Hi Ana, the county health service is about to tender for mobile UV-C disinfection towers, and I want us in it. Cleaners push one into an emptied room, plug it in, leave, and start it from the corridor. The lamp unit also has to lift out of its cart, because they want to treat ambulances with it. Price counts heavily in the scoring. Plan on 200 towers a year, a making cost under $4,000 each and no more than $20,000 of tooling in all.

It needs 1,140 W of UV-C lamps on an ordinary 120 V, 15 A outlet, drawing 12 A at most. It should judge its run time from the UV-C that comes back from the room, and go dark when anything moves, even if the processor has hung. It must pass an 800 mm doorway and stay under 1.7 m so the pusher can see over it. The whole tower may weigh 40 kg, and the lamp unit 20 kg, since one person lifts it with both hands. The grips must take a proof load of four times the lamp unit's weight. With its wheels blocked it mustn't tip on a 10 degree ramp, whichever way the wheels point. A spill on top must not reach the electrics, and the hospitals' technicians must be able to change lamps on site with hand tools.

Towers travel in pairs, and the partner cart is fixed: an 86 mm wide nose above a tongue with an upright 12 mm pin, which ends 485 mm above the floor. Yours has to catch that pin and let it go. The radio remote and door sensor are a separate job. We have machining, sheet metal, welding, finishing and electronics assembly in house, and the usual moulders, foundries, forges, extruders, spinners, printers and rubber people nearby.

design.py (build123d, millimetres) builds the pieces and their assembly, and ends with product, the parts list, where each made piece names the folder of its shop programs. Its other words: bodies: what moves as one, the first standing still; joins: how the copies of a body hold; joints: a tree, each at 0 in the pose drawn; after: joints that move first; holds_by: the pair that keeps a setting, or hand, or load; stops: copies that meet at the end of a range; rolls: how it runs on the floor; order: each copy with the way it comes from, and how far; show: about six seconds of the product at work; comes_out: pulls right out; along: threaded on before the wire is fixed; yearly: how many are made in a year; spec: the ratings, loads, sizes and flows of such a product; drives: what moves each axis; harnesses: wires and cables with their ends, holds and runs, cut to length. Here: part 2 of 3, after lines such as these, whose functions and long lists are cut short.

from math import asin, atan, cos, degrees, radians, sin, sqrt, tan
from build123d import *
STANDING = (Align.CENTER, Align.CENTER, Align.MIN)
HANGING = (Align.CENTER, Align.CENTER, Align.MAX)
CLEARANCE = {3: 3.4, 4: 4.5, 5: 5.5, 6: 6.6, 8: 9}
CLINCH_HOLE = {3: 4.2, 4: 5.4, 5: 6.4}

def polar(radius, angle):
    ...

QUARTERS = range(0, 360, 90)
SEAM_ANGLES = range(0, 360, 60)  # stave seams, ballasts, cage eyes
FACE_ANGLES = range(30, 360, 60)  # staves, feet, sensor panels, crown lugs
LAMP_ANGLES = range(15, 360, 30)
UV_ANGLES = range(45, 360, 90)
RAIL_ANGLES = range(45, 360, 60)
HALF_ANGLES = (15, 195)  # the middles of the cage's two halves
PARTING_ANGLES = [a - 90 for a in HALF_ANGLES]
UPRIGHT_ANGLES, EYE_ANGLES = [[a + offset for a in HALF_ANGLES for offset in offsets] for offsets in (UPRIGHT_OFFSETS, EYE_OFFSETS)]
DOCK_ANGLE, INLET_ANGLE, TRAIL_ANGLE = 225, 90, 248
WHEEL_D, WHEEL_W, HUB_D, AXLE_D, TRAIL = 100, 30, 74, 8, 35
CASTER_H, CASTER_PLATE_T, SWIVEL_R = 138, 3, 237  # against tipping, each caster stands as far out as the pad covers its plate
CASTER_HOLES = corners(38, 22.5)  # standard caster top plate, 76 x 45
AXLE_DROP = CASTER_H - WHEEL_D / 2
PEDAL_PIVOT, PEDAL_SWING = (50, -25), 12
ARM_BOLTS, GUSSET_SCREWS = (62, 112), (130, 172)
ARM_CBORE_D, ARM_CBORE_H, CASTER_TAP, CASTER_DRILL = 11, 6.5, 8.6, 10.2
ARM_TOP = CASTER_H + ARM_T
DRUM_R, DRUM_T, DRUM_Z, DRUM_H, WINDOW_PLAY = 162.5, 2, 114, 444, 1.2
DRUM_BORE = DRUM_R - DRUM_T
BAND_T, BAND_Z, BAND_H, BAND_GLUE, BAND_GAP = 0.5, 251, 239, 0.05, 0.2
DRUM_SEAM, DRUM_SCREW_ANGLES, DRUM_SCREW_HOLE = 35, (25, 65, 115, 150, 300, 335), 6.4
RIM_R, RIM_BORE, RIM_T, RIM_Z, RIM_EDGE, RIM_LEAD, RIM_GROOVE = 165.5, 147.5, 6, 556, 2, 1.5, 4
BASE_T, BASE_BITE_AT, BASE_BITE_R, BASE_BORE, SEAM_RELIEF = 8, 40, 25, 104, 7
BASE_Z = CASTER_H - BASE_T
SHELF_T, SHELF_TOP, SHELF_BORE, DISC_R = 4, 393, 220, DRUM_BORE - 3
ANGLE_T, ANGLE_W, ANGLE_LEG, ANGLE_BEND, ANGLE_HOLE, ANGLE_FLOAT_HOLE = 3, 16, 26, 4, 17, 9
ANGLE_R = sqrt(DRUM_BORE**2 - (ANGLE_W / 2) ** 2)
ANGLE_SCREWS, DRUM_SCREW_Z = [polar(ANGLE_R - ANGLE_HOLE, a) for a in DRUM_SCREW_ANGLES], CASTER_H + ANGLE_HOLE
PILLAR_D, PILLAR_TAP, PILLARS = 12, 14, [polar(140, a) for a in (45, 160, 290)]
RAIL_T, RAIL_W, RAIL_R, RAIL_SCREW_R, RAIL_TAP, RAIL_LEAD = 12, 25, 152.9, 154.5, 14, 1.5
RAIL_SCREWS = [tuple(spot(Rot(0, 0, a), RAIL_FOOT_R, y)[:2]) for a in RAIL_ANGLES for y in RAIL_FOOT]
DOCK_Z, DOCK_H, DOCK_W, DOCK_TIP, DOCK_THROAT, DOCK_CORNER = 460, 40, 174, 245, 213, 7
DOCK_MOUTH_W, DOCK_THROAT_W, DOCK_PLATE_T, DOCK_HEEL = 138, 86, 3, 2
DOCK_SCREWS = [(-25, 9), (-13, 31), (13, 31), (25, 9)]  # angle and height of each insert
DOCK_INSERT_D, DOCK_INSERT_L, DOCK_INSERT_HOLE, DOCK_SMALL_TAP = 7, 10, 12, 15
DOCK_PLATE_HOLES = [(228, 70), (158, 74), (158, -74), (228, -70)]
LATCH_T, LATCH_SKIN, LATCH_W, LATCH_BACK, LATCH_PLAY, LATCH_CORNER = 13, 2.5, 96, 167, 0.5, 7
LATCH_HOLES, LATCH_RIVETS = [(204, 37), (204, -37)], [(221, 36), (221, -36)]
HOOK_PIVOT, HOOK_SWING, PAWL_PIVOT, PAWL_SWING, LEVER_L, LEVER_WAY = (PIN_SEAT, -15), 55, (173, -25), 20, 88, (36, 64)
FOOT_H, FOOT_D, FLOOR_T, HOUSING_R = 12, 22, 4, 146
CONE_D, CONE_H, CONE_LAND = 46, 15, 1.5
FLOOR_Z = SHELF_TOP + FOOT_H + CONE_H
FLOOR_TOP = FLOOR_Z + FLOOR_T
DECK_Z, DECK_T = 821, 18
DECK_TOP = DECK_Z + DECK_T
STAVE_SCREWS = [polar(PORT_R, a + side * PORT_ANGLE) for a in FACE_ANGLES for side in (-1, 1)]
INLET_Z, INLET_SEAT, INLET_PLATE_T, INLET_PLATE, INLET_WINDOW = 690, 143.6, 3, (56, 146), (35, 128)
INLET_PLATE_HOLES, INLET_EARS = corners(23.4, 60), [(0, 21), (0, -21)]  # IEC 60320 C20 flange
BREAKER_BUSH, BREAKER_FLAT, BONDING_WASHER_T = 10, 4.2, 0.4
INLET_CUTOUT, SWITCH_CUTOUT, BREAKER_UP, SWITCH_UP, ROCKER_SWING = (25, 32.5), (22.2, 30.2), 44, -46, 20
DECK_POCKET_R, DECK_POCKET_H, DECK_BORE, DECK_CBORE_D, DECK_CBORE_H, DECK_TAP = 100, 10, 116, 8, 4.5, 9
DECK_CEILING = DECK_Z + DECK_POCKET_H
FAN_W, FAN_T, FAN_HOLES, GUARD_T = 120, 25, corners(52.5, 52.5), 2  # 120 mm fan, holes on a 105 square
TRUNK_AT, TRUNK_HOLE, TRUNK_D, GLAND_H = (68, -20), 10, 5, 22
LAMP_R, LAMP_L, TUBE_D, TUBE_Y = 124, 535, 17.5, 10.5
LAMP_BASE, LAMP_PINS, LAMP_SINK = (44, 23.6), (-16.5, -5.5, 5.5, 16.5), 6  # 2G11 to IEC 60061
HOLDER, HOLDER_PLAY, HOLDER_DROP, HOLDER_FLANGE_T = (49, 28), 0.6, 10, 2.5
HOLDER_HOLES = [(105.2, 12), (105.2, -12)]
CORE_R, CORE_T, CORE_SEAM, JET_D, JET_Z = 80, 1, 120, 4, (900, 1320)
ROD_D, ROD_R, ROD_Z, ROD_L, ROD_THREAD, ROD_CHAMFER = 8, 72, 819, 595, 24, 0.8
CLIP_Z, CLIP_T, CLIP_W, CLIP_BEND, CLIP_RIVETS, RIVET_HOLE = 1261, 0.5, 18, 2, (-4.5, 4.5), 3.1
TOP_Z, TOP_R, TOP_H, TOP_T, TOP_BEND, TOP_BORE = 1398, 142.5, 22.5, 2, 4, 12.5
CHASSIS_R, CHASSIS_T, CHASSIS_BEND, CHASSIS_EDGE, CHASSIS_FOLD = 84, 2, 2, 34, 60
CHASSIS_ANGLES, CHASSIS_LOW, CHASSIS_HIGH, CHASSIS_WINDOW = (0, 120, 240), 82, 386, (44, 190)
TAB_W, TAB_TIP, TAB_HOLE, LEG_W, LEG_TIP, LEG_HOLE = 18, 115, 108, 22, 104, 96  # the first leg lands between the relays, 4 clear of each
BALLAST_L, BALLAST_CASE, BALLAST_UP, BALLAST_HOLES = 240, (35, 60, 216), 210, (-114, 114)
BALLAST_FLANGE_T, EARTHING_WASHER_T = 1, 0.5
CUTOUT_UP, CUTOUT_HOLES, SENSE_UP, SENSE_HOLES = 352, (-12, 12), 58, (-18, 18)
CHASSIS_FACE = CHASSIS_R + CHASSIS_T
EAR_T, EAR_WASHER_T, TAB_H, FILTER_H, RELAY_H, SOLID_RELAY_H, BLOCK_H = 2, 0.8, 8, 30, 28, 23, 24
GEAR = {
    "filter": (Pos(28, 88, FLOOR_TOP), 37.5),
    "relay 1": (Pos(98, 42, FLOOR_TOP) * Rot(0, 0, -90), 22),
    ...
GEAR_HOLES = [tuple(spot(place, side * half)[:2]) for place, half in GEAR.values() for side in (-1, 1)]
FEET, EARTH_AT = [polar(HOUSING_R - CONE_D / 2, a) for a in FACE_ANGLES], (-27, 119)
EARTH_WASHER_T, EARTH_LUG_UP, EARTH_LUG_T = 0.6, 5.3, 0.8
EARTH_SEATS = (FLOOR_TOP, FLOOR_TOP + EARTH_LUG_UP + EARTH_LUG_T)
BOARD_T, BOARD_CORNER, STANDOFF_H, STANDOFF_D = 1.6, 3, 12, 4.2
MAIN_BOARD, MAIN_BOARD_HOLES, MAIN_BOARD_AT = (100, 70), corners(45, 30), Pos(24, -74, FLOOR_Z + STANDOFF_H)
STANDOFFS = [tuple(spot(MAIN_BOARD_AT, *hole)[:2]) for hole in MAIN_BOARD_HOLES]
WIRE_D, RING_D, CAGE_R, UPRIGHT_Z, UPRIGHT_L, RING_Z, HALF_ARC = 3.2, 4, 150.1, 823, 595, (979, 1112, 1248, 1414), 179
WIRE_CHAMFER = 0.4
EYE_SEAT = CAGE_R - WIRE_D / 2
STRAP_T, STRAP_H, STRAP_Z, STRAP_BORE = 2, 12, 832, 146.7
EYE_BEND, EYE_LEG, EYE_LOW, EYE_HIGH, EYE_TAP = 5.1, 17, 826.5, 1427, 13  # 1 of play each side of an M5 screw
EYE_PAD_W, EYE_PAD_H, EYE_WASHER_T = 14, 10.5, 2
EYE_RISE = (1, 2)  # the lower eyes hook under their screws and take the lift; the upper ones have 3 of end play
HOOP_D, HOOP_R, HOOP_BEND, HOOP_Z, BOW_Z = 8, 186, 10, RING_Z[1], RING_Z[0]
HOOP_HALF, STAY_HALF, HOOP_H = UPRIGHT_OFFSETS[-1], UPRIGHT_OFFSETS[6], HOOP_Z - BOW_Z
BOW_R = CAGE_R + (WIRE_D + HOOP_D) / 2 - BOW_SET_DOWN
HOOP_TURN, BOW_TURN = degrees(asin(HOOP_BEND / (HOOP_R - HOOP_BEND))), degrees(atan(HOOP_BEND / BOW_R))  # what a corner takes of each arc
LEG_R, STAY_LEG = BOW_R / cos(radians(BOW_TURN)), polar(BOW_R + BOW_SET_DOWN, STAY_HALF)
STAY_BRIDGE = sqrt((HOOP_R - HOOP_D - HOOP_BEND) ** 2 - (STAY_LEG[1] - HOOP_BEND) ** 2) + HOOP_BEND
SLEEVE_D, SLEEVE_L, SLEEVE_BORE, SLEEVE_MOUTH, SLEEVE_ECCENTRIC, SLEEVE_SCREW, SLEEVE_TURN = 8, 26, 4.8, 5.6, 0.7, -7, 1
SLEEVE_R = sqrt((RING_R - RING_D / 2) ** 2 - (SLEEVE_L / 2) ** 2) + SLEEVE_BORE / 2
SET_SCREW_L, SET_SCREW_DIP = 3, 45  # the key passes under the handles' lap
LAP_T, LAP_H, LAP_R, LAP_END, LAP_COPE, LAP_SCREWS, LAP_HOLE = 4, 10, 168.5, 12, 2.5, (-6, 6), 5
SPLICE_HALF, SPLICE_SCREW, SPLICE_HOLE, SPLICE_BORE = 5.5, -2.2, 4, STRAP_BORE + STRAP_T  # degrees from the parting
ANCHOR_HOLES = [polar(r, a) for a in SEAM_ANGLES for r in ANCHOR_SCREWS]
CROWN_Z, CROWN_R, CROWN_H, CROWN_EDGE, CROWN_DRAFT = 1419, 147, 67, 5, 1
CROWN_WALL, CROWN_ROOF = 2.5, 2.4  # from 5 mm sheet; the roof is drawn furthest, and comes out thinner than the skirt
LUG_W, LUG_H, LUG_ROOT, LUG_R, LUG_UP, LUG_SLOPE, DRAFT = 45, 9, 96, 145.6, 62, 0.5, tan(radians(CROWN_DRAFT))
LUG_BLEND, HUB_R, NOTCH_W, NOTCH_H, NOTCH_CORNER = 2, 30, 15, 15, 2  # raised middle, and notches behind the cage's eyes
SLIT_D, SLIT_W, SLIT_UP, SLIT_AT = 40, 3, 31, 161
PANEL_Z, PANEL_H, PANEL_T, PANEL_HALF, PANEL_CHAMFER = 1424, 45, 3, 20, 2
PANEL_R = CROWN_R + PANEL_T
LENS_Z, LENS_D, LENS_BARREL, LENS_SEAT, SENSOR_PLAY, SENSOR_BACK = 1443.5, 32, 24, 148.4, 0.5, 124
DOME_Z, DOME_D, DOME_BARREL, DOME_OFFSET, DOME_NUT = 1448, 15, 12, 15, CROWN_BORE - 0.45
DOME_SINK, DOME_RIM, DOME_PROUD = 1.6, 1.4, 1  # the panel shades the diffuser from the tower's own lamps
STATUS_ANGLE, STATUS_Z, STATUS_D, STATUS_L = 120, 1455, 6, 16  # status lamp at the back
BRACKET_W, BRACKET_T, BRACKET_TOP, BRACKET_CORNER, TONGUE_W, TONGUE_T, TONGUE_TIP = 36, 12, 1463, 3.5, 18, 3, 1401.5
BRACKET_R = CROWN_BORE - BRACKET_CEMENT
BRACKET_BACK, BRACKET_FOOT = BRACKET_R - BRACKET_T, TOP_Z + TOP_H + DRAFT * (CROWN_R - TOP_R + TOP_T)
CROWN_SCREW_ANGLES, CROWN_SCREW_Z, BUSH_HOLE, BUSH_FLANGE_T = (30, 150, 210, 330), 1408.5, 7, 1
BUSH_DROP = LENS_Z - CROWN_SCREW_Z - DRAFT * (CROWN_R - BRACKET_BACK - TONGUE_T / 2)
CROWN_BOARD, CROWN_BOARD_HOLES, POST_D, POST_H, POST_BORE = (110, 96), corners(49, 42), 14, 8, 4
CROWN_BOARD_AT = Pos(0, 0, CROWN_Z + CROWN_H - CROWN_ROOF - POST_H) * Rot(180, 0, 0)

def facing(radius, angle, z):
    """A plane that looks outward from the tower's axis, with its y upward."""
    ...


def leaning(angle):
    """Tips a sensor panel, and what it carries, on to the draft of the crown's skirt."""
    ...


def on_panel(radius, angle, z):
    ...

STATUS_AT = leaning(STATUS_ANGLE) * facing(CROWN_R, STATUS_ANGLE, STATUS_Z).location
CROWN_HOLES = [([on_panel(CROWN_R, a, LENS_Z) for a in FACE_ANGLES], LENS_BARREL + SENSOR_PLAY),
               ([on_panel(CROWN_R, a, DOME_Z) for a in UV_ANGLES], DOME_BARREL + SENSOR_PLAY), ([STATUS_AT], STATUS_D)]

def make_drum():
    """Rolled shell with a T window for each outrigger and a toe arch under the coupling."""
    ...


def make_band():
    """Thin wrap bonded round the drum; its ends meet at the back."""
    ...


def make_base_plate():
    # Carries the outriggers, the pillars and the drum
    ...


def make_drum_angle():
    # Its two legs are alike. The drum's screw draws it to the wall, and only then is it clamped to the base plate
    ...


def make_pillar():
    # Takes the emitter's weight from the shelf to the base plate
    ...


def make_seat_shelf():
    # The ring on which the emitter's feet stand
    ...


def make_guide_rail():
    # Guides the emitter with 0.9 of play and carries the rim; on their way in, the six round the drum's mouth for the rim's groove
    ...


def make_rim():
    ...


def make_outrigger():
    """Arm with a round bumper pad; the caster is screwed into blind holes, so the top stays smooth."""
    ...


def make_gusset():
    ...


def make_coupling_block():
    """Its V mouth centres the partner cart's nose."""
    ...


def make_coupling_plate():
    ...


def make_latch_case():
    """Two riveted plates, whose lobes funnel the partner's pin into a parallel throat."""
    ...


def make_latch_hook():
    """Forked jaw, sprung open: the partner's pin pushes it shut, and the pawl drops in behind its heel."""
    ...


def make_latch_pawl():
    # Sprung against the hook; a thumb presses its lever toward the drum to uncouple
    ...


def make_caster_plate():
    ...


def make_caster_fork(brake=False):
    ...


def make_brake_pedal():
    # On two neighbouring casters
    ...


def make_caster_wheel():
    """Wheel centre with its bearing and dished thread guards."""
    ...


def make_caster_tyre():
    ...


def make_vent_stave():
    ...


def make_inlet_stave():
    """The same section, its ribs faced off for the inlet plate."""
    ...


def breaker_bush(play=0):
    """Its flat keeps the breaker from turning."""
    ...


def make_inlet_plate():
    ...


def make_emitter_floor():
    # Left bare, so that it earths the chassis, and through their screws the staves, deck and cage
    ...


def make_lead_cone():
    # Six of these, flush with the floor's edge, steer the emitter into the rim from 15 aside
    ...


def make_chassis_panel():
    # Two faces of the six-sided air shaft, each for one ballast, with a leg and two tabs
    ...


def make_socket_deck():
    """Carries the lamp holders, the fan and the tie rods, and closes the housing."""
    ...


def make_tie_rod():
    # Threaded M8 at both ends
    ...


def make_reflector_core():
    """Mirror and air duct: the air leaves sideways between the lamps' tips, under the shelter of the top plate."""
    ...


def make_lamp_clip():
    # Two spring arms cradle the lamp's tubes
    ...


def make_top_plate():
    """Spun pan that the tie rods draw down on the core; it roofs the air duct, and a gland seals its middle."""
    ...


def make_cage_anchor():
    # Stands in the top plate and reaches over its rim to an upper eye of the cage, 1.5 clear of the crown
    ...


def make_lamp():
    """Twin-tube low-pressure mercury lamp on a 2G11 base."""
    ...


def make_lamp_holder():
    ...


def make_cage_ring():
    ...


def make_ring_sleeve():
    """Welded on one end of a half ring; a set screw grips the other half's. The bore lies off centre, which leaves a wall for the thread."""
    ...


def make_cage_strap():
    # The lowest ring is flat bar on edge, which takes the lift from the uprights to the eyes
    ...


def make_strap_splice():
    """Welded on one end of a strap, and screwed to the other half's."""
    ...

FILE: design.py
def make_cage_upright():
    with BuildPart() as upright:
        Cylinder(WIRE_D / 2, UPRIGHT_L, align=STANDING)
        chamfer(upright.edges().filter_by(GeomType.CIRCLE), WIRE_CHAMFER)
    return upright.part


def make_cage_eye():
    """Hairpin that takes a fixing screw; its legs are welded across the strap or the top ring."""
    with BuildPart() as eye:
        with BuildLine():
            Line((EYE_BEND, -EYE_LEG), (EYE_BEND, 0))
            CenterArc((0, 0), EYE_BEND, 0, 180)
            Line((-EYE_BEND, 0), (-EYE_BEND, -EYE_LEG))
        with BuildSketch(Plane((EYE_BEND, -EYE_LEG, 0), z_dir=(0, 1, 0))):
            Circle(WIRE_D / 2)
        sweep()
        chamfer(eye.faces().filter_by(GeomType.PLANE).edges(), WIRE_CHAMFER)
    return eye.part


def make_grab_hoop():
    """Handle of one cage half, a closed loop of rod: the hoop turns in and down at both ends, and returns as a bow round the uprights."""
    with BuildPart() as hoop:
        with BuildLine():
            ends = []
            for side in (-1, 1):
                leg, out, up = Vector(*polar(LEG_R, side * HOOP_HALF)), Vector(*polar(1, side * HOOP_HALF)), Vector(0, 0, 1)
                low = Vector(*polar(BOW_R, side * (HOOP_HALF - BOW_TURN)))
                knee = leg + up * HOOP_H + out * HOOP_BEND
                turn = out * (HOOP_R - HOOP_BEND) * cos(radians(HOOP_TURN)) + up * HOOP_H
                high = Vector(*polar(HOOP_R, side * (HOOP_HALF - HOOP_TURN)), HOOP_H)
                rise = Line(leg + up * HOOP_BEND, leg + up * (HOOP_H - HOOP_BEND))
                TangentArc(rise @ 0, low, tangent=-up)
                TangentArc(rise @ 1, knee, tangent=up)
                Line(knee, turn)
                TangentArc(turn, high, tangent=out)
                ends.append((low, high))
            for (start, end), middle in zip(zip(*ends), ((BOW_R, 0, 0), (HOOP_R, 0, HOOP_H))):
                ThreePointArc(start, middle, end)
        with BuildSketch(Plane(rise @ 0, z_dir=up)):
            Circle(HOOP_D / 2)
        sweep()
    return hoop.part


def lap_outline(radius):
    """Half of the bar between the handles' ends; it is coped to the handle's arm where that passes its inner face, at this radius."""
    arm = radius * tan(radians(90 - HOOP_HALF))
    with BuildSketch() as outline:
        with Locations((-LAP_END, 0)):
            Rectangle(LAP_END + arm - HOOP_D / 2 + LAP_COPE, LAP_H, align=(Align.MIN, Align.CENTER))
        fillet(outline.vertices().group_by(Axis.X)[0], 2)
        with Locations((arm, 0)):
            Circle(HOOP_D / 2 + 0.05, mode=Mode.SUBTRACT)
    return outline.sketch


def lap_bar(radius, hole):
    with BuildPart() as bar:
        extrude(lap_outline(radius), LAP_T)
        with Locations(*[(x, 0) for x in LAP_SCREWS]):  # screws
            Hole(hole / 2)
    return bar.part


def make_hoop_tongue():
    return lap_bar(LAP_R, LAP_HOLE)


def make_hoop_lug():
    return lap_bar(LAP_R - LAP_T, 4)


def make_hoop_stay():
    """Props the middle of a hoop: its legs stand on the bow and lie along two uprights, and its bridge lies along the hoop's inner side."""
    x, y = STAY_LEG
    half = [(x, y, HOOP_D / 2), (x, y, HOOP_H), ((x + STAY_BRIDGE) / 2, y, HOOP_H), (STAY_BRIDGE, y, HOOP_H), (STAY_BRIDGE, 0, HOOP_H)]
    with BuildPart() as stay:
        with BuildLine():
            FilletPolyline(*half[:3], radius=HOOP_BEND)
            FilletPolyline(*half[2:], radius=HOOP_BEND)
            mirror(about=Plane.XZ)
        with BuildSketch(Plane(half[0])):
            Circle(HOOP_D / 2)
        sweep()
    return stay.part


# ---------------------------------------------------------------- crown


def crown_lug(wall):
    """A bumper lug with a sloping nose, or with a wall the hollow under it."""
    with BuildPart() as lug:
        for rise in (0, CROWN_H + LUG_H - wall - LUG_UP):
            inset = wall + 3 * DRAFT * rise
            with BuildSketch(Plane.XY.offset(LUG_UP + rise)) as plan:
                with Locations((LUG_ROOT + inset, 0)):
                    Rectangle(CROWN_R, LUG_W - 2 * inset, align=(Align.MIN, Align.CENTER))
                Circle(LUG_R - 1.15 * wall - LUG_SLOPE * rise, mode=Mode.INTERSECT)
                fillet([v for v in plan.vertices() if abs(v.Y) > 1], 8 - inset)
        loft(ruled=True)
        fillet(lug.edges().group_by(Axis.Z)[-1], CROWN_EDGE - wall)
    return lug.part


def crown_body(wall=0, roof=0):
    """The crown as a solid, or with a wall the room inside it."""
    foot, top, hub = CROWN_R + DRAFT * (PANEL_Z - CROWN_Z) - wall, CROWN_H - roof, HUB_R - 0.4 * wall
    with BuildPart() as body:
        with BuildSketch(Plane.XZ) as section:
            Polygon((0, 0), (foot, 0), (foot - DRAFT * top, top), (hub + LUG_H, top), (hub, top + LUG_H), (0, top + LUG_H), align=None)
            *_, crest, root, edge, _ = section.vertices().sort_by(Axis.X)
            fillet([crest, edge], CROWN_EDGE - wall)
            fillet(section.vertices().sort_by_distance(root)[0], CROWN_EDGE + wall)
        revolve(axis=Axis.Z)
        lug = crown_lug(wall)
        with Locations(*[Rot(0, 0, a) for a in FACE_ANGLES]):
            add(lug)
        fillet(body.edges(Select.NEW), LUG_BLEND + wall)
    return body.part


def make_crown():
    """Formed sensor cap: a skirt for the six panels, six bumper lugs, and a top with no opening, so that spills run off."""
    with BuildPart() as crown:
        add(crown_body())
        add(crown_body(CROWN_WALL, CROWN_ROOF), mode=Mode.SUBTRACT)
        for places, d in CROWN_HOLES:
            with Locations(*[Pos(0, 0, -CROWN_Z) * place for place in places]):
                Hole(d / 2, 2 * CROWN_WALL)
        with BuildSketch(*[facing(CROWN_R, a, 0) for a in SEAM_ANGLES]):
            RectangleRounded(NOTCH_W, 2 * NOTCH_H, NOTCH_CORNER)
        extrude(amount=2 * CROWN_WALL, both=True, mode=Mode.SUBTRACT)
        with Locations((SLIT_AT, 0, SLIT_UP)):  # slit between two panels, which lets the buzzer be heard
            Cylinder(SLIT_D / 2, SLIT_W, mode=Mode.SUBTRACT)
    return crown.part


def bracket_outline():
    with BuildSketch() as outline:
        with Locations((0, BRACKET_TOP - LENS_Z)):
            for width, low in ((BRACKET_W, BRACKET_FOOT), (TONGUE_W, TONGUE_TIP)):
                Rectangle(width, BRACKET_TOP - low, align=(Align.CENTER, Align.MAX))
        fillet(outline.vertices(), BRACKET_CORNER)
    return outline.sketch


def make_crown_bracket():
    # Curved to the skirt and solvent-welded to it over its whole face; its back is a solid seat for a motion sensor's nut
    with BuildPart() as bracket:
        with BuildSketch(Plane.YZ.offset(BRACKET_BACK)):
            add(bracket_outline())
            Circle((LENS_BARREL + SENSOR_PLAY) / 2, mode=Mode.SUBTRACT)
            with Locations((0, -BUSH_DROP)):
                Circle(BUSH_HOLE / 2, mode=Mode.SUBTRACT)
        extrude(amount=BRACKET_T + 1)
        Cylinder(BRACKET_R, 2 * CROWN_H, rotation=(0, 0, 180), mode=Mode.INTERSECT)
        with Locations((BRACKET_BACK + TONGUE_T, 0, BRACKET_FOOT - LENS_Z)):
            Box(BRACKET_T, BRACKET_W, CROWN_H, align=(Align.MIN, Align.CENTER, Align.MAX), mode=Mode.SUBTRACT)
    return bracket.part


def make_board_post():
    # Solvent-welded under the crown's top
    return make_sleeve(POST_BORE, POST_D, POST_H, HANGING)


def make_sensor_panel(dome=0):
    """Curved bright panel that its motion sensor clamps to the crown; dome is the side of the UV sensor, if it has one."""
    with BuildPart() as panel:
        with BuildSketch(Plane.XZ.rotated((0, 0, -PANEL_HALF))) as section:
            with Locations((CROWN_R, 0)):
                Rectangle(PANEL_T, PANEL_H, align=Align.MIN)
            chamfer(section.vertices().group_by(Axis.Y)[0].sort_by(Axis.X)[-1], PANEL_CHAMFER)
        revolve(axis=Axis.Z, revolution_arc=2 * PANEL_HALF)
        with Locations(facing(PANEL_R, 0, LENS_Z - PANEL_Z)):
            CounterBoreHole((LENS_BARREL + SENSOR_PLAY) / 2, (LENS_D + SENSOR_PLAY) / 2, PANEL_R - LENS_SEAT, 2 * PANEL_T)
        if dome:
            with Locations(facing(PANEL_R, dome * DOME_OFFSET, DOME_Z - PANEL_Z)):
                CounterBoreHole((DOME_BARREL + SENSOR_PLAY) / 2, (DOME_D + SENSOR_PLAY) / 2, DOME_SINK, 2 * PANEL_T)
    return panel.part


def make_left_sensor_panel():
    return make_sensor_panel(-1)


def make_right_sensor_panel():
    return make_sensor_panel(1)


def make_motion_sensor():
    """Threaded barrel with a flat bezel round a dark Fresnel lens."""
    with BuildPart() as sensor:
        with BuildSketch(Plane.XZ):
            with BuildLine():
                back = SENSOR_BACK - LENS_SEAT
                Polyline((0, 2.2), (0, back), (LENS_BARREL / 2, back), (LENS_BARREL / 2, 0), (LENS_D / 2, 0), (LENS_D / 2, 1.9), (12.5, 1.9), (11.5, 0.6))
                RadiusArc((0, 2.2), (11.5, 0.6), 43)
            make_face()
        revolve(axis=Axis.Z)
    return sensor.part


def make_uv_sensor():
    """Photodiode in a threaded barrel, under a shallow white diffuser that is sunk in its panel."""
    with BuildPart() as sensor:
        with BuildSketch(Plane.XZ):
            with BuildLine():
                side = Polyline((0, DOME_PROUD), (0, -DOME_SINK), (DOME_D / 2, -DOME_SINK), (DOME_D / 2, DOME_RIM - DOME_SINK))
                TangentArc(side @ 0, side @ 1, tangent=(1, 0))
            make_face()
        revolve(axis=Axis.Z)
        Cylinder(DOME_BARREL / 2, PANEL_R - SENSOR_BACK, align=HANGING)
    return sensor.part


def make_status_lamp():
    with BuildPart() as lamp:
        Cylinder(STATUS_D / 2 + 1, 2, align=STANDING)
        fillet(lamp.edges().sort_by(Axis.Z)[-1], 1.5)
        Cylinder(STATUS_D / 2 - 0.05, STATUS_L, align=HANGING)
        with BuildSketch(Plane.YZ):  # snap barbs
            with Locations((0, -CROWN_WALL - 0.4)):
                Polygon((STATUS_D / 2 + 0.5, 0), (-STATUS_D / 2 - 0.5, 0), (-STATUS_D / 2 + 0.5, -5), (STATUS_D / 2 - 0.5, -5), align=None)
        extrude(amount=1, both=True)
    return lamp.part


def bare_board(size, holes):
    with BuildPart() as board:
        with BuildSketch():
            RectangleRounded(*size, BOARD_CORNER)
            with Locations(*holes):
                Circle(1.6, mode=Mode.SUBTRACT)
        extrude(amount=BOARD_T)
    return board.part


def make_main_board():
    # Processor, clock, log, watchdog, trip latch, relay and fan drivers
    return bare_board(MAIN_BOARD, MAIN_BOARD_HOLES)


def make_crown_board():
    # Radio, motion switch, buzzer
    return bare_board(CROWN_BOARD, CROWN_BOARD_HOLES)


# ---------------------------------------------------------------- bought electrics

FILTER_TABS = {"L": (-24, 8), "N": (-24, -8), "L out": (24, 8), "N out": (24, -8)}
RELAY_TABS = {"in": (-9, 5), "out": (9, 5)}
COIL_TABS = {"plus": (-5, -8), "minus": (5, -8)}
INLET_TABS = {"L": (-4, 8), "N": (-4, -8), "PE": (5, 0)}
SWITCH_TABS = {"L": (6, 9), "N": (-6, 9), "L out": (6, -9), "N out": (-6, -9)}
BREAKER_TABS = {"in": (-7, 0), "out": (7, 0)}
CUTOUT_TABS, CUTOUT_H, SENSE_EYE, SUPPLY_L = {"in": (4, 0), "out": (-4, 0)}, 11, 16, 88
INLET_DEPTH, SWITCH_DEPTH, BREAKER_DEPTH, INLET_FLANGE_T, PLUG_L = 20, 20, 26, 3, 56

BLOCK_COLUMNS, BLOCK_ROWS = range(-35, 36, 10), {"L": 10, "N": 0, "lamps": -10}


def flanged_case(length, width, height, half_pitch):
    """A case on a foot with two screw ears."""
    with BuildPart() as case:
        with BuildSketch():
            RectangleRounded(length, width, 2)
        extrude(amount=height)
        with BuildSketch():
            SlotCenterToCenter(2 * half_pitch, 10)
            with Locations((half_pitch, 0), (-half_pitch, 0)):
                Circle(CLEARANCE[4] / 2, mode=Mode.SUBTRACT)
        extrude(amount=EAR_T)
    return case.part


def make_mains_filter():
    # The tabs stand in insulators, which are one with the case
    with BuildPart() as unit:
        add(flanged_case(64, 44, FILTER_H, GEAR["filter"][1]))
        with Locations(*[(*p, FILTER_H) for p in FILTER_TABS.values()]):
            Box(6.3, 0.8, TAB_H, align=STANDING)
    return unit.part


def relay_case(height):
    with BuildPart() as unit:
        add(flanged_case(33, 28, height, GEAR["relay 1"][1]))
        for tabs, width in ((RELAY_TABS, 6.3), (COIL_TABS, 4.8)):
            with Locations(*[(*p, height) for p in tabs.values()]):
                Box(width, 0.8, TAB_H, align=STANDING)
    return unit.part


def make_lamp_relay():
    return relay_case(RELAY_H)


def make_solid_state_relay():
    """Its metal base lies on the bare floor, which spreads its 12 W at about 20 K."""
    return relay_case(SOLID_RELAY_H)


def make_terminal_block():
    with BuildPart() as unit:
        add(flanged_case(84, 34, BLOCK_H, GEAR["block"][1]))
        with Locations(*[(x, y, BLOCK_H) for x in BLOCK_COLUMNS for y in BLOCK_ROWS.values()]):
            Box(4.5, 4.5, 2, mode=Mode.SUBTRACT)
    return unit.part


def make_power_supply():
    with BuildPart() as unit:
        add(flanged_case(70, 39.5, 28.5, GEAR["supply"][1]))
        Box(SUPPLY_L, 20, 18, align=STANDING)
    return unit.part


def make_ballast():
    depth, width, length = BALLAST_CASE
    with BuildPart() as unit:
        Box(width, length, depth, align=STANDING)
        fillet(unit.edges().filter_by(Axis.Y).group_by(Axis.Z)[-1], 3)
        with BuildSketch():
            RectangleRounded(width - 4, BALLAST_L, 4)
            with Locations(*[(0, y) for y in BALLAST_HOLES]):
                Circle(2.5, mode=Mode.SUBTRACT)
        extrude(amount=1)
    return unit.part


def make_current_transformer():
    with BuildPart() as unit:
        with BuildSketch(Plane.YZ):
            with Locations((0, 13)):
                RectangleRounded(26, 26, 3)
            with Locations((0, SENSE_EYE)):
                Circle(4.5, mode=Mode.SUBTRACT)
        extrude(amount=6, both=True)
        with BuildSketch():
            SlotCenterToCenter(2 * SENSE_HOLES[1], 9, rotation=90)
            with Locations(*[(0, y) for y in SENSE_HOLES]):
                Circle(CLEARANCE[3] / 2, mode=Mode.SUBTRACT)
        extrude(amount=EAR_T)
    return unit.part


def make_thermal_cutout():
    with BuildPart() as unit:
        with BuildSketch():
            SlotCenterToCenter(2 * CUTOUT_HOLES[1], 8)
            with Locations(*[(x, 0) for x in CUTOUT_HOLES]):
                Circle(CLEARANCE[3] / 2, mode=Mode.SUBTRACT)
        extrude(amount=1)
        Cylinder(8, CUTOUT_H, align=STANDING)
        with Locations(*[(*p, CUTOUT_H) for p in CUTOUT_TABS.values()]):
            Box(4.8, 0.8, TAB_H, align=STANDING)
    return unit.part


def make_fan_frame():
    with BuildPart() as frame:
        with BuildSketch():
            RectangleRounded(FAN_W, FAN_W, 7)
            Circle(DECK_BORE / 2, mode=Mode.SUBTRACT)
            with Locations(*FAN_HOLES):
                Circle(CLEARANCE[4] / 2, mode=Mode.SUBTRACT)
        extrude(amount=-FAN_T)
        with BuildSketch():
            Circle(21)
            Rectangle(FAN_W - 2, 5)
            Rectangle(5, FAN_W - 2)
        extrude(amount=-3)
        with BuildSketch(Plane.XZ):  # bearing tube and stator
            Polygon((0, -3), (0, -18), (15, -18), (15, -8), (5, -8), (5, -3), align=None)
        revolve(axis=Axis.Z)
    return frame.part


def make_fan_rotor():
    with BuildPart() as blade:
        for radius, chord, pitch in ((18, 21, 48), (53, 32, 27)):
            with BuildSketch(facing(radius, 0, -14)):
                Rectangle(chord, 1.4, rotation=-pitch)
        loft()
    with BuildPart() as rotor:
        with BuildSketch(Plane.XZ):
            Polygon((0, -24), (21, -24), (21, -4), (5.05, -4), (5.05, -7.9), (15.3, -7.9), (15.3, -18.1), (0, -18.1), align=None)
        revolve(axis=Axis.Z)
        with PolarLocations(0, 7):
            add(blade.part)
    return rotor.part


def make_fan_guard():
    with BuildPart() as guard:
        with BuildSketch():
            for radius in range(57, 10, -8):
                Circle(radius + 0.8)
                Circle(radius - 0.8, mode=Mode.SUBTRACT)
            for angle in (45, -45):
                Rectangle(2 * Vector(FAN_HOLES[0]).length, 2, rotation=angle)
            with Locations(*FAN_HOLES):
                Circle(4.5)
                Circle(CLEARANCE[4] / 2, mode=Mode.SUBTRACT)
        extrude(amount=-GUARD_T)
    return guard.part


def make_mains_inlet():
    with BuildPart() as inlet:
        with BuildSketch():
            RectangleRounded(32, 52, 8)
            with Locations(*INLET_EARS):
                Circle(CLEARANCE[3] / 2, mode=Mode.SUBTRACT)
        extrude(amount=INLET_FLANGE_T)
        with BuildSketch():
            RectangleRounded(INLET_CUTOUT[0] - 0.5, INLET_CUTOUT[1] - 0.5, 2)
        extrude(amount=-INLET_DEPTH)
        with BuildSketch(Plane.XY.offset(INLET_FLANGE_T)):
            RectangleRounded(21, 29, 3.5)
        extrude(amount=-19, mode=Mode.SUBTRACT)
        with Locations(*[(*p, -INLET_DEPTH) for p in INLET_TABS.values()]):
            Box(6.3, 0.8, TAB_H, align=HANGING)
    return inlet.part


def make_cord_connector():
    """IEC 60320 C19 with a ribbed strain relief; it has no lock, so that a snagged cord pulls out."""
    with BuildPart() as plug:
        for z, width, height, corner in ((0, 26, 33, 5), (22, 25, 30, 6), (34, 17, 18, 8)):
            with BuildSketch(Plane.XY.offset(z)):
                RectangleRounded(width, height, corner)
        loft(ruled=True)
        with BuildSketch():
            RectangleRounded(21.04, 29.04, 3.5)
        extrude(amount=-18)
        Cylinder(6.5, PLUG_L, align=STANDING)
        with Locations(*[(0, 0, z) for z in (39, 45, 51)]):
            Cylinder(8.5, 3)
    return plug.part


def make_wall_plug():
    """NEMA 5-15P, hospital grade."""
    with BuildPart() as plug:
        with BuildSketch():
            RectangleRounded(30, 30, 9)
        extrude(amount=30)
        Cone(12, 6.5, PLUG_L, align=STANDING)
        with Locations((6.35, 3), (-6.35, 3)):
            Box(1.5, 6.35, 17, align=HANGING)
        with Locations((0, -8.9)):
            Cylinder(2.4, 21, align=HANGING)
    return plug.part


def make_circuit_breaker():
    with BuildPart() as unit:
        Box(29, 14, BREAKER_DEPTH - INLET_PLATE_T, align=HANGING)
        extrude(breaker_bush(), 9)
        Cylinder(3.2, 15, align=STANDING)
        with Locations(*[(*p, INLET_PLATE_T - BREAKER_DEPTH) for p in BREAKER_TABS.values()]):
            Box(6.3, 0.8, TAB_H, align=HANGING)
    return unit.part


def make_mains_switch():
    width, height = SWITCH_CUTOUT
    with BuildPart() as unit:
        Box(width + 3, height + 2, 2, align=STANDING)
        with BuildSketch():
            RectangleRounded(width - 0.2, height - 0.2, 1)
        extrude(amount=-SWITCH_DEPTH)
        with BuildSketch(Plane.YZ):  # snap barbs
            with Locations((0, -INLET_PLATE_T)):
                Polygon((height / 2 + 0.5, 0), (-height / 2 - 0.5, 0), (-height / 2 + 0.5, -6), (height / 2 - 0.5, -6), align=None)
        extrude(amount=4, both=True)
        Box(width - 3, height - 3, 20, mode=Mode.SUBTRACT)
        Cylinder(1, width - 2, rotation=(0, 90, 0))
        with Locations(*[(*p, -SWITCH_DEPTH) for p in SWITCH_TABS.values()]):
            Box(6.3, 0.8, TAB_H, align=HANGING)
    return unit.part


def make_switch_rocker():
    with BuildPart() as rocker:
        with BuildSketch(Plane.YZ):
            Polygon((-11.5, -4), (11.5, -4), (12, 5.5), (0, 4), (-12, 5.5), align=None)
            Circle(1.05, mode=Mode.SUBTRACT)
        extrude(amount=SWITCH_CUTOUT[0] / 2 - 1.6, both=True)
    return rocker.part


def make_foot():
    with BuildPart() as foot:
        Cone(9, FOOT_D / 2, FOOT_H, align=HANGING)
        with Locations(Pos(0, 0, -FOOT_H) * Rot(180, 0, 0)):
            CounterBoreHole(CLEARANCE[4] / 2, 4.5, FOOT_H / 2)
    return foot.part


def make_grommet(hole=TRUNK_HOLE, bore=6, wall=DECK_T - DECK_POCKET_H, flange=1.5):
    with BuildPart() as grommet:
        Cylinder(hole / 2, wall, align=STANDING)
        with Locations((0, 0, -flange / 2), (0, 0, wall + flange / 2)):
            Cylinder(hole / 2 + 1, flange)
        Hole(bore / 2)
    return grommet.part


# ---------------------------------------------------------------- standard parts

CAP_HEADS = {4: (7, 3), 5: (8.5, 4), 6: (10, 5)}  # across, key
BUTTON_HEADS = {3: (5.7, 1.65, 2), 4: (7.6, 2.2, 2.5), 5: (9.5, 2.75, 3), 6: (10.5, 3.3, 4)}  # across, high, key


def make_cap_screw(d, length):
    across, key = CAP_HEADS[d]
    with BuildPart() as screw:
        Cylinder(across / 2, d, align=STANDING)
        Cylinder(d / 2, length, align=HANGING)
        with BuildSketch(Plane.XY.offset(d)):
            RegularPolygon(key / 2, 6, major_radius=False)
        extrude(amount=-0.55 * d, mode=Mode.SUBTRACT)
    return screw.part


def make_button_screw(d, length):
    across, high, key = BUTTON_HEADS[d]
    with BuildPart() as screw:
        with BuildSketch(Plane.XZ):
            with BuildLine():
                side = Polyline((0.65 * key, high), (0, high), (0, -length), (d / 2, -length), (d / 2, 0), (across / 2, 0), (across / 2, 0.15 * high))
                RadiusArc(side @ 0, side @ 1, across / 2)
            make_face()
        revolve(axis=Axis.Z)
        with BuildSketch(Plane.XY.offset(high)):
            RegularPolygon(key / 2, 6, major_radius=False)
        extrude(amount=-0.6 * high, mode=Mode.SUBTRACT)
    return screw.part


def make_countersunk_screw(d, length):
    with BuildPart() as screw:
        Cone(d / 2, 1.12 * d, 0.62 * d, align=HANGING)
        Cylinder(d / 2, length, align=HANGING)
        with BuildSketch():
            RegularPolygon(BUTTON_HEADS[d][2] / 2, 6, major_radius=False)
        extrude(amount=-0.44 * d, mode=Mode.SUBTRACT)
    return screw.part


def make_hex_bolt(d, length, flats, high):
    with BuildPart() as bolt:
        with BuildSketch():
            RegularPolygon(flats / 2, 6, major_radius=False)
        extrude(amount=high)
        Cylinder(d / 2, length, align=HANGING)
    return bolt.part


def make_nut(d, flats, high, collar=0):
    with BuildPart() as nut:
        with BuildSketch():
            RegularPolygon(flats / 2, 6, major_radius=False)
        extrude(amount=high)
        if collar:
            with Locations((0, 0, high)):
                Cone(0.47 * flats, 0.4 * flats, collar, align=STANDING)
        Hole(d / 2)
    return nut.part


def make_sleeve(bore, outside, high, align=STANDING):
    """A washer, standoff or heat-set insert."""
    with BuildPart() as sleeve:
        Cylinder(outside / 2, high, align=align)
        Hole(bore / 2)
    return sleeve.part


def make_clinch_nut(d, across, high=2):
    with BuildPart() as nut:
        Cylinder(across / 2, high, align=STANDING)
        Cylinder(CLINCH_HOLE[d] / 2, 0.9, align=HANGING)
        Hole(d / 2)
    return nut.part


def make_set_screw(d, length):
    with BuildPart() as screw:
        Cylinder(d / 2, length, align=HANGING)
        chamfer(screw.edges().sort_by(Axis.Z)[0], 0.12 * d)
        with BuildSketch():
            RegularPolygon(d / 4, 6, major_radius=False)
        extrude(amount=-0.4 * d, mode=Mode.SUBTRACT)
    return screw.part


def make_gland():
    with BuildPart() as gland:
        Cylinder(6, 16)
        with BuildSketch():
            RegularPolygon(7.5, 6, major_radius=False)
        extrude(amount=3.5)
        with Locations((0, 0, GLAND_H)):
            Cylinder(8.4, GLAND_H - 5.5, align=HANGING)
        fillet(gland.edges().sort_by(Axis.Z)[-1], 3)
        Hole(TRUNK_D / 2)
    return gland.part


def make_stud(d, length):
    with BuildPart() as stud:
        Cylinder(d / 2, length, align=STANDING)
        chamfer(stud.edges().sort_by(Axis.Z)[-1], 0.6)
    return stud.part


def make_rivet(d, grip):
    with BuildPart() as rivet:
        with Locations((0, 0, 0.3 * d), (0, 0, -grip - 0.3 * d)):
            Cylinder(0.87 * d, 0.6 * d)
        rims = rivet.edges().sort_by(Axis.Z)
        fillet([rims[0], rims[-1]], 0.58 * d)
        Cylinder(d / 2, grip, align=HANGING)
    return rivet.part


# ---------------------------------------------------------------- places

FLIP = Rot(180, 0, 0)
DOCK_AT = Rot(0, 0, DOCK_ANGLE) * Pos(0, 0, DOCK_Z)
SWIVELS = [Pos(*polar(SWIVEL_R, a), CASTER_H) * Rot(0, 0, TRAIL_ANGLE) for a in QUARTERS]
AXLES = [swivel * Pos(TRAIL, 0, -AXLE_DROP) for swivel in SWIVELS]
BRAKED = (0, 1)  # two neighbours, away from the partner cart; one alone would let the tower swing about it
PEDALS = [SWIVELS[k] * Pos(PEDAL_PIVOT[0], 0, PEDAL_PIVOT[1]) for k in BRAKED]
HOOK_AT, PAWL_AT = [DOCK_AT * Pos(*pivot, LATCH_T / 2) for pivot in (HOOK_PIVOT, PAWL_PIVOT)]
HOLDERS = [Rot(0, 0, a) * Pos(LAMP_R, 0, DECK_Z) for a in LAMP_ANGLES]
BALLASTS = [facing(CHASSIS_FACE, a, FLOOR_TOP + BALLAST_UP).location for a in SEAM_ANGLES]
SENSE_AT = facing(CHASSIS_FACE, CHASSIS_ANGLES[0], FLOOR_TOP + SENSE_UP).location
CUTOUT_AT = facing(CHASSIS_R, CHASSIS_ANGLES[2], FLOOR_TOP + CUTOUT_UP).location * FLIP
INLET_AT = facing(INLET_SEAT + INLET_PLATE_T, INLET_ANGLE, INLET_Z).location
SWITCH_AT, BREAKER_AT = INLET_AT * Pos(0, SWITCH_UP), INLET_AT * Pos(0, BREAKER_UP)
WALL_PLUG_AT = Pos(-1230, 280, 15) * facing(0, 0, 0).location
LENSES = [on_panel(LENS_SEAT, a, LENS_Z) for a in FACE_ANGLES]
DOMES = [on_panel(PANEL_R, a, DOME_Z) for a in UV_ANGLES]
VENT_ANGLES = [a for a in FACE_ANGLES if a != INLET_ANGLE]
PANEL_ANGLES = {side: [a for a in FACE_ANGLES if (a + DOME_OFFSET in UV_ANGLES) - (a - DOME_OFFSET in UV_ANGLES) == side] for side in (-1, 0, 1)}
ANGLES = [Rot(0, 0, a) * Pos(ANGLE_R, 0, CASTER_H) for a in DRUM_SCREW_ANGLES]
ANGLE_NUTS = (Pos(-ANGLE_HOLE, 0, ANGLE_T), Pos(-ANGLE_T, 0, ANGLE_HOLE) * Rot(0, -90, 0))
LEG_SEATS = [Pos(*polar(LEG_HOLE, a), FLOOR_Z) * FLIP for a in CHASSIS_ANGLES]
SLEEVES = [facing(SLEEVE_R, a + SLEEVE_TURN, z).location * Rot(SET_SCREW_DIP, 0, 0) * Pos(0, 0, SLEEVE_ECCENTRIC) for a in PARTING_ANGLES for z in RING_Z]
LAPS = [facing(LAP_R, a, HOOP_Z).location for a in PARTING_ANGLES]
DOCK_WASHERS = [facing(sqrt(DRUM_BORE**2 - 6**2), DOCK_ANGLE + a, DOCK_Z + z).location * FLIP for a, z in DOCK_SCREWS]

if __name__ == "__main__":
    outrigger, gusset, rail, pillar, cone = make_outrigger(), make_gusset(), make_guide_rail(), make_pillar(), make_lead_cone()
    caster_plate, fork, wheel, tyre = make_caster_plate(), make_caster_fork(), make_caster_wheel(), make_caster_tyre()
    braked_fork, pedal = make_caster_fork(brake=True), make_brake_pedal()
    stave, chassis, ballast, foot, drum_angle = make_vent_stave(), make_chassis_panel(), make_ballast(), make_foot(), make_drum_angle()
    rod, lamp, holder, clip = make_tie_rod(), make_lamp(), make_lamp_holder(), make_lamp_clip()
    ring, strap, upright, eye = make_cage_ring(), make_cage_strap(), make_cage_upright(), make_cage_eye()
    hoop, stay, bracket, post = make_grab_hoop(), make_hoop_stay(), make_crown_bracket(), make_board_post()
    sleeve, splice, tongue, lug, anchor = make_ring_sleeve(), make_strap_splice(), make_hoop_tongue(), make_hoop_lug(), make_cage_anchor()
    panel, left_panel, right_panel = make_sensor_panel(), make_left_sensor_panel(), make_right_sensor_panel()
    motion_sensor, uv_sensor, bush = make_motion_sensor(), make_uv_sensor(), make_grommet(BUSH_HOLE, 4, TONGUE_T, BUSH_FLANGE_T)
    m3x6, m3x8, m5x10, m5x16 = [make_button_screw(*size) for size in ((3, 6), (3, 8), (5, 10), (5, 16))]
    m6x10, m6x12, m6x16 = [make_button_screw(6, length) for length in (10, 12, 16)]
    m4x6, m4x8, m4x12, m4x16 = [make_button_screw(4, length) for length in (6, 8, 12, 16)]
    m4x25, m4x35, m6x20 = [make_cap_screw(*size) for size in ((4, 25), (4, 35), (6, 20))]
    m8x20, m4_sunk, rivet = make_hex_bolt(8, 20, 13, 5.3), make_countersunk_screw(4, 16), make_rivet(3, CORE_T + CLIP_T)
    m5_nut, m8_nut, m12_nut, m24_nut = make_nut(5, 8, 4.7), make_nut(8, 13, 6.8, 2.4), make_nut(12, 18, 6), make_nut(24, 30, 5)
    m8_washer, standoff = make_sleeve(8.4, 16, 1.6), make_sleeve(3, STANDOFF_D, STANDOFF_H)
    m4_washer, m5_washer, m6_washer = make_sleeve(4.3, 9, EAR_WASHER_T), make_sleeve(5.3, 15, EYE_WASHER_T), make_sleeve(6.4, 12, 1.6)
    m3_set, m3_insert, m6_insert = make_set_screw(3, SET_SCREW_L), make_sleeve(3, POST_BORE, 5, HANGING), make_sleeve(6, DOCK_INSERT_D, DOCK_INSERT_L, HANGING)
    m3_toothed, m4_toothed, m5_toothed = make_sleeve(3.2, 6, BONDING_WASHER_T), make_sleeve(4.3, 8, EARTHING_WASHER_T), make_sleeve(5.3, 10, EARTH_WASHER_T)
    m3_clinch, m4_clinch, m5_clinch = make_clinch_nut(3, 6.3, 1.5), make_clinch_nut(4, 7.9), make_clinch_nut(5, 8.7)

    assembly = Compound(children=[
        Pos(0, 0, DRUM_Z) * make_drum(),  # Drum-1
        Pos(0, 0, BASE_Z) * make_base_plate(),  # Base plate-1
        *[place * drum_angle for place in ANGLES],  # Drum angle
        *[place * seat * m5_clinch for place in ANGLES for seat in ANGLE_NUTS],  # Angle nut
        *[facing(DRUM_R, a, DRUM_SCREW_Z).location * m5x10 for a in DRUM_SCREW_ANGLES],  # Drum screw
        *[Pos(*p, BASE_Z) * FLIP * m5_washer for p in ANGLE_SCREWS],  # Angle washer
        *[Pos(*p, BASE_Z - EYE_WASHER_T) * FLIP * m5x16 for p in ANGLE_SCREWS],  # Angle screw
        *[Pos(*p, CASTER_H) * pillar for p in PILLARS],  # Pillar
        *[Pos(*p, BASE_Z) * FLIP * m6x20 for p in PILLARS],  # Pillar screw
        *[Pos(*p, SHELF_TOP) * m6x16 for p in PILLARS],  # Shelf screw
        Pos(0, 0, SHELF_TOP - SHELF_T) * make_seat_shelf(),  # Seat shelf-1
        Pos(0, 0, BAND_Z) * make_band(),  # Band-1
        *[Rot(0, 0, a) * Pos(RAIL_R, 0, SHELF_TOP) * rail for a in RAIL_ANGLES],  # Guide rail
        *[Pos(*p, SHELF_TOP - SHELF_T) * FLIP * m4x16 for p in RAIL_SCREWS],  # Rail screw
        Pos(0, 0, RIM_Z) * make_rim(),  # Rim-1
        *[Pos(*polar(RAIL_SCREW_R, a), RIM_Z + RIM_T) * m4_sunk for a in RAIL_ANGLES],  # Rim screw
        DOCK_AT * make_coupling_block(),  # Coupling block-1
        DOCK_AT * Pos(0, 0, DOCK_H) * make_coupling_plate(),  # Coupling plate-1
        *[DOCK_AT * Pos(*p, DOCK_H + DOCK_PLATE_T) * m4_sunk for p in DOCK_PLATE_HOLES],  # Coupling plate screw
        *[DOCK_AT * facing(DRUM_R, a, z).location * FLIP * m6_insert for a, z in DOCK_SCREWS],  # Coupling insert
        *[place * m6_washer for place in DOCK_WASHERS],  # Coupling washer
        *[place * Pos(0, 0, 1.6) * m6x12 for place in DOCK_WASHERS],  # Coupling screw
        DOCK_AT * make_latch_case(),  # Latch case-1
        HOOK_AT * make_latch_hook(),  # Latch hook-1
        PAWL_AT * make_latch_pawl(),  # Latch pawl-1
        *[DOCK_AT * Pos(*p) * FLIP * m4x25 for p in LATCH_HOLES],  # Latch screw
        *[Rot(0, 0, a) * Pos(0, 0, CASTER_H) * outrigger for a in QUARTERS],  # Outrigger
        *[Rot(0, 0, a) * Pos(0, 0, ARM_TOP) * gusset for a in QUARTERS],  # Gusset
        *[Pos(*polar(r, a), CASTER_H + ARM_CBORE_H) * FLIP * m6x20 for a in QUARTERS for r in GUSSET_SCREWS],  # Gusset screw
        *[Pos(*polar(r, a), CASTER_H - BASE_T) * FLIP * m8_washer for a in QUARTERS for r in ARM_BOLTS],  # Outrigger washer
        *[Pos(*polar(r, a), CASTER_H - BASE_T - 1.6) * FLIP * m8x20 for a in QUARTERS for r in ARM_BOLTS],  # Outrigger bolt
        *[Rot(0, 0, a) * Pos(SWIVEL_R, 0, CASTER_H) * caster_plate for a in QUARTERS],  # Caster plate
        *[Rot(0, 0, a) * Pos(SWIVEL_R + x, y, CASTER_H - CASTER_PLATE_T) * FLIP * m6x10 for a in QUARTERS for x, y in CASTER_HOLES],  # Caster screw
        *[place * fork for k, place in enumerate(SWIVELS) if k not in BRAKED],  # Caster fork
        *[SWIVELS[k] * braked_fork for k in BRAKED],  # Braked caster fork
        *[place * pedal for place in PEDALS],  # Brake pedal
        *[place * wheel for place in AXLES],  # Caster wheel
        *[place * tyre for place in AXLES],  # Caster tyre
        Pos(0, 0, FLOOR_Z) * make_emitter_floor(),  # Emitter floor-1
        *[Pos(*p, FLOOR_Z) * cone for p in FEET],  # Lead cone
        *[Pos(*p, FLOOR_Z - CONE_H) * foot for p in FEET],  # Foot
        *[Pos(*p, FLOOR_Z - CONE_H - FOOT_H / 2) * FLIP * m4x25 for p in FEET],  # Foot screw
        GEAR["filter"][0] * make_mains_filter(),  # Mains filter-1
        GEAR["relay 1"][0] * make_lamp_relay(),  # Relay-1
        GEAR["relay 2"][0] * make_solid_state_relay(),  # Solid state relay-1
        GEAR["block"][0] * make_terminal_block(),  # Terminal block-1
        GEAR["supply"][0] * make_power_supply(),  # Power supply-1
        *[Pos(*p, FLOOR_TOP + EAR_T) * m4_washer for p in GEAR_HOLES],  # Switchgear washer
        *[Pos(*p, FLOOR_TOP + EAR_T + EAR_WASHER_T) * m4x6 for p in GEAR_HOLES],  # Switchgear screw
        Pos(*EARTH_AT, FLOOR_Z) * make_stud(5, 20),  # Earth stud-1
        *[Pos(*EARTH_AT, z) * m5_toothed for z in EARTH_SEATS],  # Toothed washer
        *[Pos(*EARTH_AT, z + EARTH_WASHER_T) * m5_nut for z in EARTH_SEATS],  # Earth nut
        *[Pos(*p, FLOOR_Z) * standoff for p in STANDOFFS],  # Standoff
        MAIN_BOARD_AT * make_main_board(),  # Main board-1
        *[MAIN_BOARD_AT * Pos(*p, BOARD_T) * m3x6 for p in MAIN_BOARD_HOLES],  # Board screw
        *[Rot(0, 0, a) * Pos(0, 0, FLOOR_TOP) * chassis for a in CHASSIS_ANGLES],  # Chassis panel
        *[place * Pos(0, y, -CHASSIS_T) * FLIP * m4_clinch for place in BALLASTS for y in BALLAST_HOLES],  # Ballast nut
        *[Pos(*polar(LEG_HOLE, a), FLOOR_TOP + CHASSIS_T) * m4_clinch for a in CHASSIS_ANGLES],  # Chassis nut
        *[Pos(*polar(TAB_HOLE, a), DECK_Z - CHASSIS_T) * FLIP * m4x8 for a in SEAM_ANGLES],  # Chassis screw
        *[place * Pos(0, 0, EARTHING_WASHER_T) * m4x12 for place in LEG_SEATS],  # Leg screw
        *[place * ballast for place in BALLASTS],  # Electronic ballast
        *[place * Pos(0, y, BALLAST_FLANGE_T) * m4_toothed for place in BALLASTS for y in BALLAST_HOLES],  # Earthing washer
        *[place * m4_toothed for place in LEG_SEATS],  # Earthing washer

        *[place * Pos(0, y, BALLAST_FLANGE_T + EARTHING_WASHER_T) * m4x6 for place in BALLASTS for y in BALLAST_HOLES],  # Ballast screw
        SENSE_AT * make_current_transformer(),  # Current transformer-1
        *[SENSE_AT * Pos(0, y, EAR_T) * m3x6 for y in SENSE_HOLES],  # Transformer screw
        *[SENSE_AT * Pos(0, y, -CHASSIS_T) * FLIP * m3_clinch for y in SENSE_HOLES],  # Transformer nut
        CUTOUT_AT * make_thermal_cutout(),  # Thermal cutout-1
        *[CUTOUT_AT * Pos(x, 0, 1) * m3x6 for x in CUTOUT_HOLES],  # Cutout screw
        *[CUTOUT_AT * Pos(x, 0, -CHASSIS_T) * FLIP * m3_clinch for x in CUTOUT_HOLES],  # Cutout nut
        *[Rot(0, 0, a) * Pos(0, 0, FLOOR_TOP) * stave for a in VENT_ANGLES],  # Vent stave
        Rot(0, 0, INLET_ANGLE) * Pos(0, 0, FLOOR_TOP) * make_inlet_stave(),  # Inlet stave-1
        *[Pos(*p, FLOOR_Z) * FLIP * m4x16 for p in STAVE_SCREWS],  # Floor screw
        *[Pos(*p, DECK_TOP - DECK_CBORE_H) * m4x25 for p in STAVE_SCREWS],  # Deck screw
        INLET_AT * Pos(0, 0, -INLET_PLATE_T) * make_inlet_plate(),  # Inlet plate-1
        *[INLET_AT * Pos(*p) * m3_toothed for p in INLET_PLATE_HOLES],  # Bonding washer
        *[INLET_AT * Pos(*p, BONDING_WASHER_T) * m3x8 for p in INLET_PLATE_HOLES],  # Inlet plate screw
        INLET_AT * make_mains_inlet(),  # Mains inlet-1
        *[INLET_AT * Pos(*p, INLET_FLANGE_T) * m3x6 for p in INLET_EARS],  # Inlet screw
        BREAKER_AT * Pos(0, 0, -INLET_PLATE_T) * make_circuit_breaker(),  # Circuit breaker-1
        BREAKER_AT * make_nut(BREAKER_BUSH, 16, 5),  # Breaker nut-1
        SWITCH_AT * make_mains_switch(),  # Mains switch-1
        SWITCH_AT * Rot(-ROCKER_SWING / 2, 0, 0) * make_switch_rocker(),  # Switch rocker-1
        INLET_AT * Pos(0, 0, INLET_FLANGE_T) * make_cord_connector(),  # Cord connector-1
        WALL_PLUG_AT * make_wall_plug(),  # Wall plug-1
        Pos(0, 0, DECK_Z) * make_socket_deck(),  # Socket deck-1
        *[place * holder for place in HOLDERS],  # Lamp holder
        *[Rot(0, 0, a) * Pos(*p, DECK_Z - HOLDER_FLANGE_T) * FLIP * m3x8 for a in LAMP_ANGLES for p in HOLDER_HOLES],  # Holder screw
        Pos(*TRUNK_AT, DECK_CEILING) * make_grommet(),  # Grommet-1
        Pos(0, 0, DECK_CEILING) * make_fan_frame(),  # Fan frame-1
        Pos(0, 0, DECK_CEILING) * make_fan_rotor(),  # Fan rotor-1
        Pos(0, 0, DECK_CEILING - FAN_T) * make_fan_guard(),  # Fan guard-1
        *[Pos(*p, DECK_CEILING - FAN_T - GUARD_T) * FLIP * m4x35 for p in FAN_HOLES],  # Fan screw
        *[Pos(*polar(ROD_R, a), ROD_Z) * rod for a in QUARTERS],  # Tie rod
        *[Pos(*polar(ROD_R, a), DECK_CEILING) * FLIP * m8_nut for a in QUARTERS],  # Rod nut
        *[Pos(*polar(ROD_R, a), TOP_Z + TOP_T + 1.6) * m8_nut for a in QUARTERS],  # Rod nut
        *[Pos(*polar(ROD_R, a), TOP_Z + TOP_T) * m8_washer for a in QUARTERS],  # Rod washer
        Pos(0, 0, DECK_TOP) * make_reflector_core(),  # Reflector core-1
        *[Rot(0, 0, a) * Pos(CORE_R, 0, CLIP_Z) * clip for a in LAMP_ANGLES],  # Lamp clip
        *[facing(CORE_R + CLIP_T, a, CLIP_Z + z).location * rivet for a in LAMP_ANGLES for z in CLIP_RIVETS],  # Clip rivet
        *[place * Pos(0, 0, DECK_T - LAMP_SINK) * lamp for place in HOLDERS],  # UV lamp
        Pos(0, 0, TOP_Z) * make_top_plate(),  # Top plate-1
        *[facing(sqrt((TOP_R - TOP_T) ** 2 - 4**2), a, CROWN_SCREW_Z).location * FLIP * m4_clinch for a in CROWN_SCREW_ANGLES],  # Crown nut
        *[Rot(0, 0, a) * Pos(0, 0, TOP_Z + TOP_T) * anchor for a in SEAM_ANGLES],  # Cage anchor
        *[Pos(*p, TOP_Z) * FLIP * m4x12 for p in ANCHOR_HOLES],  # Anchor screw
        Pos(0, 0, TOP_Z + TOP_T) * make_gland(),  # Cable gland-1
        Pos(0, 0, TOP_Z) * FLIP * make_nut(12, 17, 5),  # Gland nut-1
        *[Rot(0, 0, a) * Pos(0, 0, STRAP_Z) * strap for a in HALF_ANGLES],  # Cage strap
        *[Rot(0, 0, a) * Pos(0, 0, STRAP_Z) * splice for a in PARTING_ANGLES],  # Strap splice
        *[facing(SPLICE_BORE + LAP_T, a + SPLICE_SCREW, STRAP_Z + STRAP_H / 2).location * m3x6 for a in PARTING_ANGLES],  # Splice screw
        *[Rot(0, 0, a + SLEEVE_TURN) * Pos(0, 0, z) * ring for a in HALF_ANGLES for z in RING_Z],  # Cage ring
        *[place * sleeve for place in SLEEVES],  # Ring sleeve
        *[place * Pos(SLEEVE_SCREW, 0, RING_D / 2 + SET_SCREW_L - SLEEVE_ECCENTRIC) * m3_set for place in SLEEVES],  # Sleeve screw
        *[Pos(*polar(CAGE_R, a), UPRIGHT_Z) * upright for a in UPRIGHT_ANGLES],  # Cage upright
        *[facing(CAGE_R, a, EYE_LOW + EYE_RISE[0]).location * Rot(0, 0, 180) * eye for a in EYE_ANGLES],  # Cage eye
        *[facing(CAGE_R, a, EYE_HIGH + EYE_RISE[1]).location * eye for a in EYE_ANGLES],  # Cage eye
        *[Rot(0, 0, a) * Pos(0, 0, BOW_Z) * stay for a in HALF_ANGLES],  # Hoop stay
        *[Rot(0, 0, a) * Pos(0, 0, BOW_Z) * hoop for a in HALF_ANGLES],  # Grab hoop
        *[place * tongue for place in LAPS],  # Hoop tongue
        *[place * Rot(0, 180, 0) * lug for place in reversed(LAPS)],  # Hoop lug
        *[place * Pos(x, 0, LAP_T) * m4x8 for place in LAPS for x in LAP_SCREWS],  # Hoop screw
        *[facing(EYE_SEAT + WIRE_D, a, z).location * m5_washer for z in (EYE_LOW, EYE_HIGH) for a in EYE_ANGLES],  # Cage washer
        *[facing(EYE_SEAT + WIRE_D + EYE_WASHER_T, a, z).location * m5x16 for z in (EYE_LOW, EYE_HIGH) for a in EYE_ANGLES],  # Cage screw
        Pos(0, 0, CROWN_Z) * make_crown(),  # Crown-1
        STATUS_AT * make_status_lamp(),  # Status lamp-1
        *[CROWN_BOARD_AT * Pos(*p) * post for p in CROWN_BOARD_HOLES],  # Board post
        *[CROWN_BOARD_AT * Pos(*p) * m3_insert for p in CROWN_BOARD_HOLES],  # Board insert
        CROWN_BOARD_AT * make_crown_board(),  # Crown board-1
        *[CROWN_BOARD_AT * Pos(*p, BOARD_T) * m3x6 for p in CROWN_BOARD_HOLES],  # Board screw
        *[leaning(a) * Rot(0, 0, a) * Pos(0, 0, PANEL_Z) * panel for a in PANEL_ANGLES[0]],  # Sensor panel
        *[leaning(a) * Rot(0, 0, a) * Pos(0, 0, PANEL_Z) * left_panel for a in PANEL_ANGLES[-1]],  # Left sensor panel
        *[leaning(a) * Rot(0, 0, a) * Pos(0, 0, PANEL_Z) * right_panel for a in PANEL_ANGLES[1]],  # Right sensor panel
        *[place * motion_sensor for place in LENSES],  # Motion sensor
        *[leaning(a) * Rot(0, 0, a) * Pos(0, 0, LENS_Z) * bracket for a in FACE_ANGLES],  # Crown bracket
        *[on_panel(BRACKET_BACK, a, LENS_Z - BUSH_DROP) * bush for a in CROWN_SCREW_ANGLES],  # Crown bush
        *[on_panel(BRACKET_BACK, a, LENS_Z) * FLIP * m24_nut for a in FACE_ANGLES],  # Motion sensor nut
        *[place * uv_sensor for place in DOMES],  # UV sensor
        *[place * Pos(0, 0, DOME_NUT - PANEL_R) * FLIP * m12_nut for place in DOMES],  # UV sensor nut
        *[facing(TOP_R, a, CROWN_SCREW_Z).location * m4x12 for a in CROWN_SCREW_ANGLES],  # Crown screw
    ])

# ---------------------------------------------------------------- order of assembly

ABOVE, BELOW = [0, 0, 1], [0, 0, -1]


def copies(name, count, first=1):
    return [f"{name}-{first + k}" for k in range(count)]


def outward(angle):
    return [*polar(1, angle), 0]


def put(names, way=None, travel=40):
    step = {"put": [names] if isinstance(names, str) else names}
    return step | {"from": way, "travel": travel} if way else step


def group(name, steps, way, travel):
    return [{"group": name, "steps": steps}, put("@" + name, way, travel)]
